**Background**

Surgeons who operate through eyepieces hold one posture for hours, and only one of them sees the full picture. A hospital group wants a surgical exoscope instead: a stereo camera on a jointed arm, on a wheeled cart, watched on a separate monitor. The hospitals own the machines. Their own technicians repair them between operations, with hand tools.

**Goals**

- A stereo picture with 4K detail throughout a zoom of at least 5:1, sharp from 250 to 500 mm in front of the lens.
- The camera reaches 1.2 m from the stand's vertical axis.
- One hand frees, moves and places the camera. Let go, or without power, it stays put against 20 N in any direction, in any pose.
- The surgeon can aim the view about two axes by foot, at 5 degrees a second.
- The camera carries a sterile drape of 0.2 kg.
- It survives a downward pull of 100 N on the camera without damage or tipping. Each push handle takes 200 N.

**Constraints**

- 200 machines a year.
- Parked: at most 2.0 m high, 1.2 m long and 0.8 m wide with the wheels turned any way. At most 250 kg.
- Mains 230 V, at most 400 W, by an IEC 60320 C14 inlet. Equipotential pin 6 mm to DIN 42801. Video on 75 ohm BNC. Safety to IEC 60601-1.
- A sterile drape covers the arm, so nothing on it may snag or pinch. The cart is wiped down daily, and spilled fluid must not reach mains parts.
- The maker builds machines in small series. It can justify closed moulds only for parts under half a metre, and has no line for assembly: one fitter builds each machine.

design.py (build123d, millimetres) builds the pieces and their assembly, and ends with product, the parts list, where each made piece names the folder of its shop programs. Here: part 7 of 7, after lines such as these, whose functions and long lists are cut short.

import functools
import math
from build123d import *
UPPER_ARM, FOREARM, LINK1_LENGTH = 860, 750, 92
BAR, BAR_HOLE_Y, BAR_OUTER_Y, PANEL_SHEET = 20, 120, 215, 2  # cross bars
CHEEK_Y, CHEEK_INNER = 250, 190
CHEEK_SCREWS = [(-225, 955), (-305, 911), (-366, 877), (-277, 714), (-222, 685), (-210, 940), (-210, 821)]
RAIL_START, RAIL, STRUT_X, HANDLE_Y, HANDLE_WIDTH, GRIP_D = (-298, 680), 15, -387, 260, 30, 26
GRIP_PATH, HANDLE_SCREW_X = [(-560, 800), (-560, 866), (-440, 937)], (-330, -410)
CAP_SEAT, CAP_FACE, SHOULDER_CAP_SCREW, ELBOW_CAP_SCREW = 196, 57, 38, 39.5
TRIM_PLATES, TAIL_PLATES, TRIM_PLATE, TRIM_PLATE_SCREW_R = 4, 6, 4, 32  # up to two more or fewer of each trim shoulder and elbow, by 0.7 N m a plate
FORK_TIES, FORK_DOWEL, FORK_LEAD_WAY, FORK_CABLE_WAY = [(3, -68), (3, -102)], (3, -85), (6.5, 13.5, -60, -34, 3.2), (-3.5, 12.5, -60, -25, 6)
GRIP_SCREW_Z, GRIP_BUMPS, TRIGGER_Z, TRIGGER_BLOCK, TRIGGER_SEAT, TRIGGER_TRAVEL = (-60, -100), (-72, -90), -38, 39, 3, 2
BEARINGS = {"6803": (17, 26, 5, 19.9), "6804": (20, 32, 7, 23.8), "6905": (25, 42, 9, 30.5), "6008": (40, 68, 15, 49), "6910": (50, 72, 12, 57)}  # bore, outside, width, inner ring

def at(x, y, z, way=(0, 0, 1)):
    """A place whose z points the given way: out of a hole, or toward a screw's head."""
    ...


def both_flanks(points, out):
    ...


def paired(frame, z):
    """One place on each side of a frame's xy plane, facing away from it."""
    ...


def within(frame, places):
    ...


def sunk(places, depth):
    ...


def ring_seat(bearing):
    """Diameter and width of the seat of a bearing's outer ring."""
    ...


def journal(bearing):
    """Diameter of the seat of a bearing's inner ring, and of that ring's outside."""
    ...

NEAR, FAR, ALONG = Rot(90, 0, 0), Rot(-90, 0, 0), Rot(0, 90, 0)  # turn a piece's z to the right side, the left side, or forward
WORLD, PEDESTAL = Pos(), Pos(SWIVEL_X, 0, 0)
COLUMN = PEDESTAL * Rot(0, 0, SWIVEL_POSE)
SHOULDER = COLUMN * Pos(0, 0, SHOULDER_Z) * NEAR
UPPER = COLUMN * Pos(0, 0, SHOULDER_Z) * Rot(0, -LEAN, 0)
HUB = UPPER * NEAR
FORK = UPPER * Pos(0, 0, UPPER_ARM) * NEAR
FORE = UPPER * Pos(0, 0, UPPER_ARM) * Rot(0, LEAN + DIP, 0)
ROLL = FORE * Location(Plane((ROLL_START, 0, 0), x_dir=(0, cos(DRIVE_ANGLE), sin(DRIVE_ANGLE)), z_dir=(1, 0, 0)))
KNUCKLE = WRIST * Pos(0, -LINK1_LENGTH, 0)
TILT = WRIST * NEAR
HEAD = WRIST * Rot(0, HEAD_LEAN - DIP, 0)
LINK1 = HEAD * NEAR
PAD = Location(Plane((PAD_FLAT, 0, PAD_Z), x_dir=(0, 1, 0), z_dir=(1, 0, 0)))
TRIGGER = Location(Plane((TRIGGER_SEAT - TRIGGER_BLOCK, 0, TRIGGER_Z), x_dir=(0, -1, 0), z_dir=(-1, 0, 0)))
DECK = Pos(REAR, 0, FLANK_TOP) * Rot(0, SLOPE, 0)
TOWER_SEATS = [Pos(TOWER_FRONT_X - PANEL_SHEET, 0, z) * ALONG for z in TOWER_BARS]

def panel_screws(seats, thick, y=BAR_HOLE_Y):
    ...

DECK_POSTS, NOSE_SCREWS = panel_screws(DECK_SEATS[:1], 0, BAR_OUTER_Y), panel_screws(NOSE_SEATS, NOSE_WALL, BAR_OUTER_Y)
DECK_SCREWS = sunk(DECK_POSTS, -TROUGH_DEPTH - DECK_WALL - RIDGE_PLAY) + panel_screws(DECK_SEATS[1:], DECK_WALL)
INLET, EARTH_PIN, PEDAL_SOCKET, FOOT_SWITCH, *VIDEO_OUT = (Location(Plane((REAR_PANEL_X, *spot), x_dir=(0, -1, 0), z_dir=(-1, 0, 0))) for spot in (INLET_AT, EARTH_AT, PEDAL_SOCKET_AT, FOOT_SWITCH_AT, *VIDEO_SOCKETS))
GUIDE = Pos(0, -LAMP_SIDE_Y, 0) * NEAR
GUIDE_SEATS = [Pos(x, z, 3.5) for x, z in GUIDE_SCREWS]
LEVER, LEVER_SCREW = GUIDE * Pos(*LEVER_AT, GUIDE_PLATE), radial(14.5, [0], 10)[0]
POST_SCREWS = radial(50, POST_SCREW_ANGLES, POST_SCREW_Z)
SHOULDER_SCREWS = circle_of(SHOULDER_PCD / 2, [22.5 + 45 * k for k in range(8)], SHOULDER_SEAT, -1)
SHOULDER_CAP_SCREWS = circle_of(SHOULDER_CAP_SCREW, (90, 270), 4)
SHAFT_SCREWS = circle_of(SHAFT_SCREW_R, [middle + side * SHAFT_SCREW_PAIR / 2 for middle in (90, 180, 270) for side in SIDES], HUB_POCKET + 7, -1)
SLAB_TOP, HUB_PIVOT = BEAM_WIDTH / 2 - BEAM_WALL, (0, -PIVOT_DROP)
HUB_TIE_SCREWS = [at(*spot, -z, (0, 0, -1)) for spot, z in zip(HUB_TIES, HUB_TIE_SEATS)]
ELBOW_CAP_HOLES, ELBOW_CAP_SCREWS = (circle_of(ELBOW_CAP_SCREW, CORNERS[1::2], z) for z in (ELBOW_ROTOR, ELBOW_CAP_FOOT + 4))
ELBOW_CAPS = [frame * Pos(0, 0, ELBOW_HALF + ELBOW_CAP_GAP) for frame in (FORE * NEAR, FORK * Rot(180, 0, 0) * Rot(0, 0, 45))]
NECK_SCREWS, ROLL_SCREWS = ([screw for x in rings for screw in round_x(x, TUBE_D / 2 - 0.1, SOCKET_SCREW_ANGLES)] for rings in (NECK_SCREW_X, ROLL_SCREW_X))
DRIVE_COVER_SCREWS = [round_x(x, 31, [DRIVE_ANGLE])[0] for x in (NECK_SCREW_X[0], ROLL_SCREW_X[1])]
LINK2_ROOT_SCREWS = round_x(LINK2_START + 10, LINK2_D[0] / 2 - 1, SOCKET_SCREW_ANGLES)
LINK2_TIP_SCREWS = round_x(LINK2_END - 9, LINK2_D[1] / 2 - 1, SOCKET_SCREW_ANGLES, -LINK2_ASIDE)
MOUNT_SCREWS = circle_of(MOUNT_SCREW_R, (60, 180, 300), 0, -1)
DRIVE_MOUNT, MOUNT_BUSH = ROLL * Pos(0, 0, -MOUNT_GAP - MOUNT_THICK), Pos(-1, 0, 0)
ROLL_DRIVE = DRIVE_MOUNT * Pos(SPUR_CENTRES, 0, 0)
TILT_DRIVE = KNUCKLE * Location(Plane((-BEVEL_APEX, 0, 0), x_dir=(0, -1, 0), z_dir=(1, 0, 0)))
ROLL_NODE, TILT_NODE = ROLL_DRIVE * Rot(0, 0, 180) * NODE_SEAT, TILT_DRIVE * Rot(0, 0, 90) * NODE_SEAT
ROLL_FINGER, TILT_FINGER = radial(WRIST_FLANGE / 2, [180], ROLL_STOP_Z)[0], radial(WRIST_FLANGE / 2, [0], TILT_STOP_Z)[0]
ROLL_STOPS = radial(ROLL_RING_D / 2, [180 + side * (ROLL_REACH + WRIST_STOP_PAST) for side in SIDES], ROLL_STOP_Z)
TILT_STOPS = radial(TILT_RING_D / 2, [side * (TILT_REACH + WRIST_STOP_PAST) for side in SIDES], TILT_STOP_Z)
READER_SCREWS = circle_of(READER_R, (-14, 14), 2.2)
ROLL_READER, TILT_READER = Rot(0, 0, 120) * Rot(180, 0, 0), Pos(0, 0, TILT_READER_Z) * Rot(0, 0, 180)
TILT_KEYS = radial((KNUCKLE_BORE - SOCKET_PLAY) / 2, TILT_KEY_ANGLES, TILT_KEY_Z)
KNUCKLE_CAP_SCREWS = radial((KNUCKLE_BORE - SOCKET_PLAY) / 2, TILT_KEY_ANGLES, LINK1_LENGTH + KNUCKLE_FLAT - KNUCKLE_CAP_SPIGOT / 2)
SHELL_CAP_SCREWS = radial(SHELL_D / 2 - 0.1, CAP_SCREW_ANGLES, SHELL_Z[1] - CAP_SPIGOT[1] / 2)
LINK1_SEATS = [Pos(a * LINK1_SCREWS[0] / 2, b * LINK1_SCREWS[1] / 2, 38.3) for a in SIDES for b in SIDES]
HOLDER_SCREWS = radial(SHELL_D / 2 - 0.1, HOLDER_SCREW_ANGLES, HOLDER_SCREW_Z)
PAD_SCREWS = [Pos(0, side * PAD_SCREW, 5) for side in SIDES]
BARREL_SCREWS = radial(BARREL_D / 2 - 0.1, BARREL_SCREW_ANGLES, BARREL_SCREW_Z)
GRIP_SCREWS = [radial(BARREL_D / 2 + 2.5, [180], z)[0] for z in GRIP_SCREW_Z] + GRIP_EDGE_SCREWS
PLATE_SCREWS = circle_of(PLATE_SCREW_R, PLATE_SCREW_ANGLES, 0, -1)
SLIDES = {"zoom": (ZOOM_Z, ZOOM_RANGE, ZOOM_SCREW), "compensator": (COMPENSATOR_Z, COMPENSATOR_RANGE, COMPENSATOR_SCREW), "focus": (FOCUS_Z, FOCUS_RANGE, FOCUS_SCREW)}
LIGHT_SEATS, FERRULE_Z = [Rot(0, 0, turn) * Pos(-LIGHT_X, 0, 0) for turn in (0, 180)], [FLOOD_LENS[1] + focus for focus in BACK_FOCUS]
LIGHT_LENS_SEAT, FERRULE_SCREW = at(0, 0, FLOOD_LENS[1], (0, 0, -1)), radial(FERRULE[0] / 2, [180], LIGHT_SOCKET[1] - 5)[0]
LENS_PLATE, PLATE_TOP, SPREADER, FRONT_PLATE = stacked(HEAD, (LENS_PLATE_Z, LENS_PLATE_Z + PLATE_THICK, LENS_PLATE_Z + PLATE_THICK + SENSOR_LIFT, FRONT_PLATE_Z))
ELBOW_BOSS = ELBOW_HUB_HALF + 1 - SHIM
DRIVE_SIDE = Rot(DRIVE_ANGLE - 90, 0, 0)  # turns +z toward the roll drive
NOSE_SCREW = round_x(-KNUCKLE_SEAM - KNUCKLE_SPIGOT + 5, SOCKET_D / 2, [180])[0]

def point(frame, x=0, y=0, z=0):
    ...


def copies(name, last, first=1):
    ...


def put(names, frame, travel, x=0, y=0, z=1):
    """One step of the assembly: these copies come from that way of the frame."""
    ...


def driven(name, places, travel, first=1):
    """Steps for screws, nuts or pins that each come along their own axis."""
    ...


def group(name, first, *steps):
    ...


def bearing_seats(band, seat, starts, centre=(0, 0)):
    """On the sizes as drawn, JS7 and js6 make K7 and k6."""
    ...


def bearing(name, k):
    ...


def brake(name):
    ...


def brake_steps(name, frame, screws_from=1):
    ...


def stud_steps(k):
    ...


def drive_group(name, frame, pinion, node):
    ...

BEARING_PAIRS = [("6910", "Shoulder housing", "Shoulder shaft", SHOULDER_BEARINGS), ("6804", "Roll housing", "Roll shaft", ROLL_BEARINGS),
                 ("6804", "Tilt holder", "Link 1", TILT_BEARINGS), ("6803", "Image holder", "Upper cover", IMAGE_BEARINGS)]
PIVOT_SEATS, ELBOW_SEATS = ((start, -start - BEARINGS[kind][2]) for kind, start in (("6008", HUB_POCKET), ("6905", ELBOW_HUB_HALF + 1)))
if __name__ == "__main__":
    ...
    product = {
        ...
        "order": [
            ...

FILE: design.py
            group("guide cover", "Guide cover-1", put(["Lock switch-1", "Lock switch shaft-1"], GUIDE, 25, z=-1), put("Lock switch nut-1", GUIDE, 20), put("@lock lever", GUIDE, 20), put("Lever screw-1", LEVER * LEVER_SCREW, 20)),
            put("@guide cover", GUIDE, 40), *driven("Guide cover screw", within(GUIDE, GUIDE_SEATS), 18),
            group("tower front", "Tower front-1", *stud_steps(3)), put("@tower front", WORLD, 100, 1, 0, 0), *driven("Tower screw", panel_screws(TOWER_SEATS, PANEL_SHEET), 18),
            put("Tower seal-1", DECK, 20, 1, 0, 0), put(copies("Deck post", 2), DECK, 12), group("right deck", "Right deck-1", put("Deck seal-1", WORLD, 10, 0, 1, 0)),
            put("@right deck", WORLD, 200), put("Left deck-1", WORLD, 200), *driven("Deck screw", DECK_SCREWS, 18),
            put("Right cheek-1", WORLD, 80, 0, -1, 0), put("Left cheek-1", WORLD, 80, 0, 1, 0), *driven("Cheek screw", both_flanks(CHEEK_SCREWS, CHEEK_Y - 2.5), 18),
            group("bail 1", "Bail-1", put(copies("Bail top nut", 2), DECK, 12, z=-1)), group("bail 2", "Bail-2", put(copies("Bail top nut", 4, 3), DECK, 12, z=-1)),
            group("front cover", "Front cover-1", put("@bail 1", DECK, 12), put("@bail 2", DECK, 12), put(copies("Bail nut", 4), DECK, 8, z=-1)),
            put("@front cover", WORLD, 100, 1, 0, 0), *driven("Front cover screw", NOSE_SCREWS, 18),
            group("foot switch", "Foot switch-1", put(copies("Sole magnet", 2), INLET, 8, z=-1)), put("@foot switch", INLET, 20), put("Pedal plug-1", INLET, 15),
            put("Collar-1", WORLD, 140), put("Column-1", WORLD, 60), *driven("Post screw", within(COLUMN, POST_SCREWS), 33),
            group("shoulder", "Shoulder housing-1",
                  put(bearing("Shoulder", 1), SHOULDER, 25, z=-1), put(bearing("Shoulder", 2), SHOULDER, 25), put("Shoulder shaft-1", SHOULDER, 140, z=-1),
                  put("Shoulder shim-1", SHOULDER, 50), put("Shoulder circlip-1", SHOULDER, 50), put("Shoulder key-1", HUB, 12, 1, 0, 0), *brake_steps("Shoulder", HUB, -1), put("Stop shroud-1", SHOULDER, 30, z=-1)),
            put("@shoulder", SHOULDER, 60, z=-1), *driven("Shoulder screw", within(SHOULDER, sunk(SHOULDER_SCREWS, -7)), 24), put("Shoulder cap-1", SHOULDER, 10),
            *driven("Shoulder cap screw", within(SHOULDER * Pos(0, 0, CAP_SEAT), SHOULDER_CAP_SCREWS), 20),
            group("tie link", "Tie link-1", put(copies("Link bush", 2), HUB, 10)),
            group("crank", "Weight shaft-1", put("@tie link", UPPER, 60), put("Lower crank pin-1", HUB, 30, z=-1)),  # pressed on the bench, with the shaft's flange on the anvil
            group("arm root", "Right hub-1",
                  put(bearing("Pivot", 1), HUB, 40, z=-1), put("Middle weight-1", HUB, 40, z=-1), put(copies("Ring screw", 3), HUB, 20), put(copies("Hub dowel", 2), HUB, 15, z=-1),
                  put("Pivot shim-1", HUB, 40, z=-1), put("@crank", HUB, 100, z=-1),
                  put("Weight disc-1", HUB, 30), put(copies("Weight screw", 3), HUB, 70), put("Drum cap-1", HUB, 10), put(copies("Drum cap screw", 2), HUB, 15)),
            put("@arm root", HUB, 100, z=-1), *driven("Shaft screw", within(HUB, SHAFT_SCREWS), 26),
            group("left hub", "Left hub-1", put(bearing("Pivot", 2), HUB, 40)), put("Pivot shim-2", HUB, 45, z=-1), put("@left hub", HUB, 70, z=-1),
            *driven("Hub screw", within(HUB, HUB_TIE_SCREWS[:2]), 48), put("Hub spigot screw-1", HUB, 30, z=-1), put(copies("Ring screw", 6, 4), HUB, 20, z=-1),
            put("Beam-1", UPPER, UPPER_ARM), put(copies("Beam screw", 2), HUB, 20, z=-1),
            group("elbow hub", "Elbow hub-1", put("Elbow shaft-1", FORK, 50), *driven("Elbow shim", paired(FORE * NEAR, ELBOW_BOSS), 50)),
            group("right fork", "Right fork-1", put(bearing("Elbow", 1), FORK, 30, z=-1), put("Fork dowel-1", FORK, 12, z=-1), put(brake("Elbow"), FORK, 20), put(copies("Elbow brake screw", 4), FORK, 28, z=-1)),
            group("left fork", "Left fork-1", put(bearing("Elbow", 2), FORK, 30)),
            group("elbow", "@elbow hub", put("@right fork", FORK, 75), put("@left fork", FORK, 40, z=-1), *driven("Fork screw", [FORK * at(*spot, -5.5, (0, 0, -1)) for spot in FORK_TIES], 24)),
            put("@elbow", UPPER, 130), put(copies("Beam screw", 4, 3), HUB, 20, z=-1), put("Upper crank pin-1", FORK, 55, z=-1),
            put("Elbow key-1", FORK, 30), put("Elbow brake set screw-1", FORE, 12, 1, 0, 0), put(copies("Elbow cap post", 2), FORK, 10, z=-1), *driven("Elbow cap", ELBOW_CAPS, 50),
            *driven("Elbow cap screw", [side * screw for side in ELBOW_CAPS for screw in ELBOW_CAP_SCREWS], 24),
            put("Forearm tube-1", FORE, 45, 1, 0, 0), *driven("Neck screw", within(FORE, NECK_SCREWS), 16),
            group("roll shaft", "Roll shaft-1", put("Roll stop pin-1", ROLL * ROLL_FINGER, 10), put("Roll brake armature-1", ROLL, 85, z=-1), put(copies("Roll armature screw", 4), ROLL, 16, z=-1),
                  put("Roll brake shim-1", ROLL, 70, z=-1)),
            group("roll wheel", "Roll wheel-1", put("Roll encoder ring-1", ROLL, 10)),
            drive_group("Roll", ROLL_DRIVE, "Roll pinion-1", ROLL_NODE),
            group("roll", "Roll housing-1",
                  put(bearing("Roll", 1), ROLL, 15, z=-1), put(bearing("Roll", 2), ROLL, 35), put("Roll brake magnet-1", ROLL, 25), put(copies("Roll magnet screw", 3), ROLL, 30), put("Roll encoder reader-1", ROLL, 10, z=-1),
                  *driven("Roll reader screw", within(ROLL * ROLL_READER, READER_SCREWS), 14), put("@roll shaft", ROLL, 95), *driven("Roll stop screw", within(ROLL, ROLL_STOPS), 12),
                  put("@roll wheel", ROLL, 20, z=-1), put("Roll shim-1", ROLL, 10, z=-1), put("Roll circlip-1", ROLL, 10, z=-1), put(copies("Mount spacer", 3), ROLL, 10, z=-1),
                  put("Drive mount-1", ROLL, 10, z=-1), put("Mount cable bush-1", ROLL, 15, z=-1), *driven("Mount screw", within(DRIVE_MOUNT, MOUNT_SCREWS), 48),
                  put("@Roll drive", ROLL, 35, z=-1), put("Mount set screw-1", ROLL, 10, 1, 0, 0)),
            put("@roll", ROLL, 200), *driven("Roll screw", within(FORE, ROLL_SCREWS), 18), put("Drive cover-1", FORE * DRIVE_SIDE, 40), *driven("Drive cover screw", within(FORE, DRIVE_COVER_SCREWS), 20),
            put("Link 2-1", ROLL, 30), *driven("Link 2 screw", within(FORE, LINK2_ROOT_SCREWS), 15),
            group("link 1", "Shell-1", put("Shell cable bush-1", LINK1, 10), put("Link 1-1", LINK1, 20), put("Tilt stop pin-1", LINK1 * TILT_FINGER, 10), *driven("Link 1 screw", within(LINK1, LINK1_SEATS), 16),
                  put("Tilt brake armature-1", LINK1, 50), put(copies("Tilt armature screw", 4), LINK1, 16), put("Tilt brake shim-1", LINK1, 40)),
            group("tilt holder", "Tilt holder-1", put(bearing("Tilt", 1), TILT, 35, z=-1), put(bearing("Tilt", 2), TILT, 20), put("Tilt brake magnet-1", TILT, 25, z=-1), put(copies("Tilt magnet screw", 3), TILT, 30, z=-1),
                  put("Tilt encoder reader-1", TILT, 10), *driven("Tilt reader screw", within(TILT * TILT_READER, READER_SCREWS), 14)),
            group("bevel wheel", "Bevel wheel-1", put("Tilt encoder ring-1", TILT, 12, z=-1)),
            drive_group("Tilt", TILT_DRIVE, "Bevel pinion-1", TILT_NODE),
            group("coupling clip", "Coupling clip-1", put(copies("Light coupling", 2), KNUCKLE, 25, -1, 0, 0)),
            group("knuckle", "Knuckle-1", put("Bevel pinion shim-1", TILT_DRIVE, 10, z=-1), put("@Tilt drive", TILT_DRIVE, 40, z=-1), put("@coupling clip", KNUCKLE, 15), put("Nose screw-1", KNUCKLE * NOSE_SCREW, 20)),
            group("wrist", "@link 1", put("@tilt holder", TILT, 55), *driven("Tilt stop screw", within(TILT, TILT_STOPS), 12), put("Bevel wheel shim-1", TILT, 20), put("@bevel wheel", TILT, 20),
                  put("Tilt shim-1", TILT, 10), put("Tilt circlip-1", TILT, 10), put("@knuckle", TILT, 40), *driven("Tilt holder screw", within(TILT, TILT_KEYS), 16), put("Gear guard-1", TILT, 40),
                  put("Knuckle cap-1", TILT, 15), *driven("Knuckle cap screw", within(TILT, KNUCKLE_CAP_SCREWS), 14)),
            put("@wrist", ROLL, 170), *driven("Link 2 screw", within(FORE, LINK2_TIP_SCREWS), 15, 4),
            group("zoom slide", "Zoom slide-1", put("Guide bush-1", HEAD, 15, z=-1), put(copies("Zoom lens", 2), HEAD, 10)),
            group("compensator slide", "Compensator slide-1", put(["Guide bush-2", *copies("Compensator lens", 2)], HEAD, 15)), group("focus slide", "Focus slide-1", put(["Guide bush-3", "Focus lens-1"], HEAD, 15)),
            *[group(f"{name.lower()} socket", f"Light socket-{k}", put(f"{name} lens-1", HEAD, 10, z=-1)) for k, name in enumerate(("Flood", "Spot"), 1)],
            group("front plate", "Front plate-1", put("Objective-1", HEAD, 10), put("@flood socket", HEAD, 10), put("@spot socket", HEAD, 10)),
            group("optics", "Lens plate-1",
                  put(copies("Relay lens", 2), HEAD, 10), *[put([f"Lens motor-{k}", f"{name.title()} lead screw-1"], HEAD, 65) for k, name in enumerate(SLIDES, 1)], put(copies("Guide rod", 4), HEAD, 10, z=-1),
                  put(["Stop ring-1", "Compensator spring-1", "Focus spring-1"], HEAD, 65, z=-1), put("@zoom slide", HEAD, 55, z=-1), put("Stop ring-2", HEAD, 40, z=-1), put("@compensator slide", HEAD, 45, z=-1),
                  put("Stop ring-3", HEAD, 25, z=-1), put("@focus slide", HEAD, 35, z=-1), put("Zoom spring-1", HEAD, 35, z=-1), put("@front plate", HEAD, 20, z=-1),
                  put(copies("Light guide ferrule", 2), HEAD, 70), *driven("Ferrule screw", [HEAD * seat * FERRULE_SCREW for seat in LIGHT_SEATS], 10), put(copies("Light guide bush", 2), HEAD, 10),
                  put(copies("Sensor post", 2), HEAD, 10), put("Heat spreader-1", HEAD, 10), put(copies("Driver post", 2), HEAD, 10), put(copies("Image sensor", 2), HEAD, 25, 1, 0, 0),
                  put("Lens driver-1", HEAD, 10), put(copies("Driver screw", 2), HEAD, 12)),
            group("barrel", "Barrel-1", put("Cover glass-1", HEAD, 90)),
            group("grip", "Grip-1", put(["Trigger switch-1", "Trigger plunger-1"], HEAD * TRIGGER, 10), put("Trigger-1", HEAD * TRIGGER, 10)),
            group("image holder", "Image holder-1", put(bearing("Image", 1), HEAD, 10, z=-1), put(bearing("Image", 2), HEAD, 10)),
            group("head", "Upper cover-1",
                  put("Image stop pin-1", HEAD, 10), put("@image holder", HEAD, 45), put("Image shim-1", HEAD, 30), put("Image circlip-1", HEAD, 30), *brake_steps("Image", HEAD),
                  put("@optics", HEAD, 55, z=-1), *driven("Plate screw", within(LENS_PLATE, PLATE_SCREWS), 18),
                  put("@barrel", HEAD, 85, z=-1), *driven("Barrel screw", within(HEAD, BARREL_SCREWS), 14), put("Barrel cable bush-1", HEAD * TRIGGER, 10), put("@grip", HEAD * TRIGGER, 30),
                  *driven("Grip screw", within(HEAD, GRIP_SCREWS), 13)),
            put("@head", HEAD, 100, z=-1), *driven("Holder screw", within(HEAD, HOLDER_SCREWS), 16), put("Shell cap-1", HEAD, 15), *driven("Shell cap screw", within(HEAD, SHELL_CAP_SCREWS), 12),
            put("Switch board-1", HEAD * PAD, 10), put("Keypad-1", HEAD * PAD, 10), put("Switch pad-1", HEAD * PAD, 15), *driven("Pad screw", within(HEAD * PAD, PAD_SCREWS), 16),
            put("Counterweight-1", HUB, 30, z=-1), put(copies("Weight screw", 6, 4), HUB, 70, z=-1), *[put(plate, HUB, 10, z=-1) for plate in copies("Trim plate", TRIM_PLATES)],
            put(copies("Trim plate screw", 2), HUB, 33, z=-1), put("Drum cap-2", HUB, 10, z=-1), put(copies("Long drum cap screw", 2), HUB, 35, z=-1),
            *[put(plate, HUB, 10, z=-1) for plate in copies("Tail plate", TAIL_PLATES)], put(copies("Tail plate screw", 2), HUB, 48, z=-1),
        ],
        "show": [
            {"move": {"trigger": -TRIGGER_TRAVEL}, "seconds": 0.3},
            {"move": {"swivel": 35, "shoulder": 52, "elbow": 62, "tilt": 10, "image roll": 60}, "seconds": 2},
            {"move": {"trigger": 0}, "seconds": 0.3},
            {"light": True, "seconds": 0.3},
            {"move": {"forearm roll": 35, "tilt": -25, "zoom": 10, "compensator": 4.9, "focus": -2.4}, "seconds": 1},
            {"move": {"forearm roll": -35, "tilt": 40, "zoom": -2.1, "focus": 2.5}, "seconds": 1.2},
            {"move": {"trigger": -TRIGGER_TRAVEL}, "seconds": 0.2},
            {"move": {"swivel": 0, "shoulder": 0, "elbow": 0, "forearm roll": 0, "tilt": 0, "image roll": 0, "zoom": 0, "compensator": 0, "focus": 0}, "seconds": 1.8},
            {"move": {"trigger": 0}, "seconds": 0.2},
        ],
        "spec": {
            "grams": 214000, "volts": 230, "watts": 400,
            "loads": [{"on": "Right handle-1", "newtons": 200, "way": [1, 0, 0], "at": [GRIP_PATH[0][0], -HANDLE_Y, GRIP_PATH[1][1] - 20]},  # half the push over a threshold
                      {"on": "Barrel-1", "newtons": 100, "way": [0, 0, -1], "at": point(HEAD, z=GRIP_BUMPS[0])}],  # a hand's pull on the head, with the arm against its stops
        },
        "tolerances": {
            **{housing: bearing_seats("JS7", ring_seat(kind), starts) for kind, housing, _, starts in BEARING_PAIRS},
            **{shaft: bearing_seats("js6", (journal(kind)[0], BEARINGS[kind][2]), starts[:1]) for kind, _, shaft, starts in BEARING_PAIRS},  # one face carries both rings
            "Right hub": bearing_seats("JS7", ring_seat("6008"), PIVOT_SEATS[:1], HUB_PIVOT), "Left hub": bearing_seats("JS7", ring_seat("6008"), PIVOT_SEATS[1:], HUB_PIVOT),
            "Right fork": bearing_seats("JS7", ring_seat("6905"), ELBOW_SEATS[:1]), "Left fork": bearing_seats("JS7", ring_seat("6905"), ELBOW_SEATS[1:]),
            "Weight shaft": bearing_seats("js6", (journal("6008")[0], BEARINGS["6008"][2]), PIVOT_SEATS), "Elbow shaft": bearing_seats("js6", (journal("6905")[0], BEARINGS["6905"][2]), ELBOW_SEATS),
        },
    }
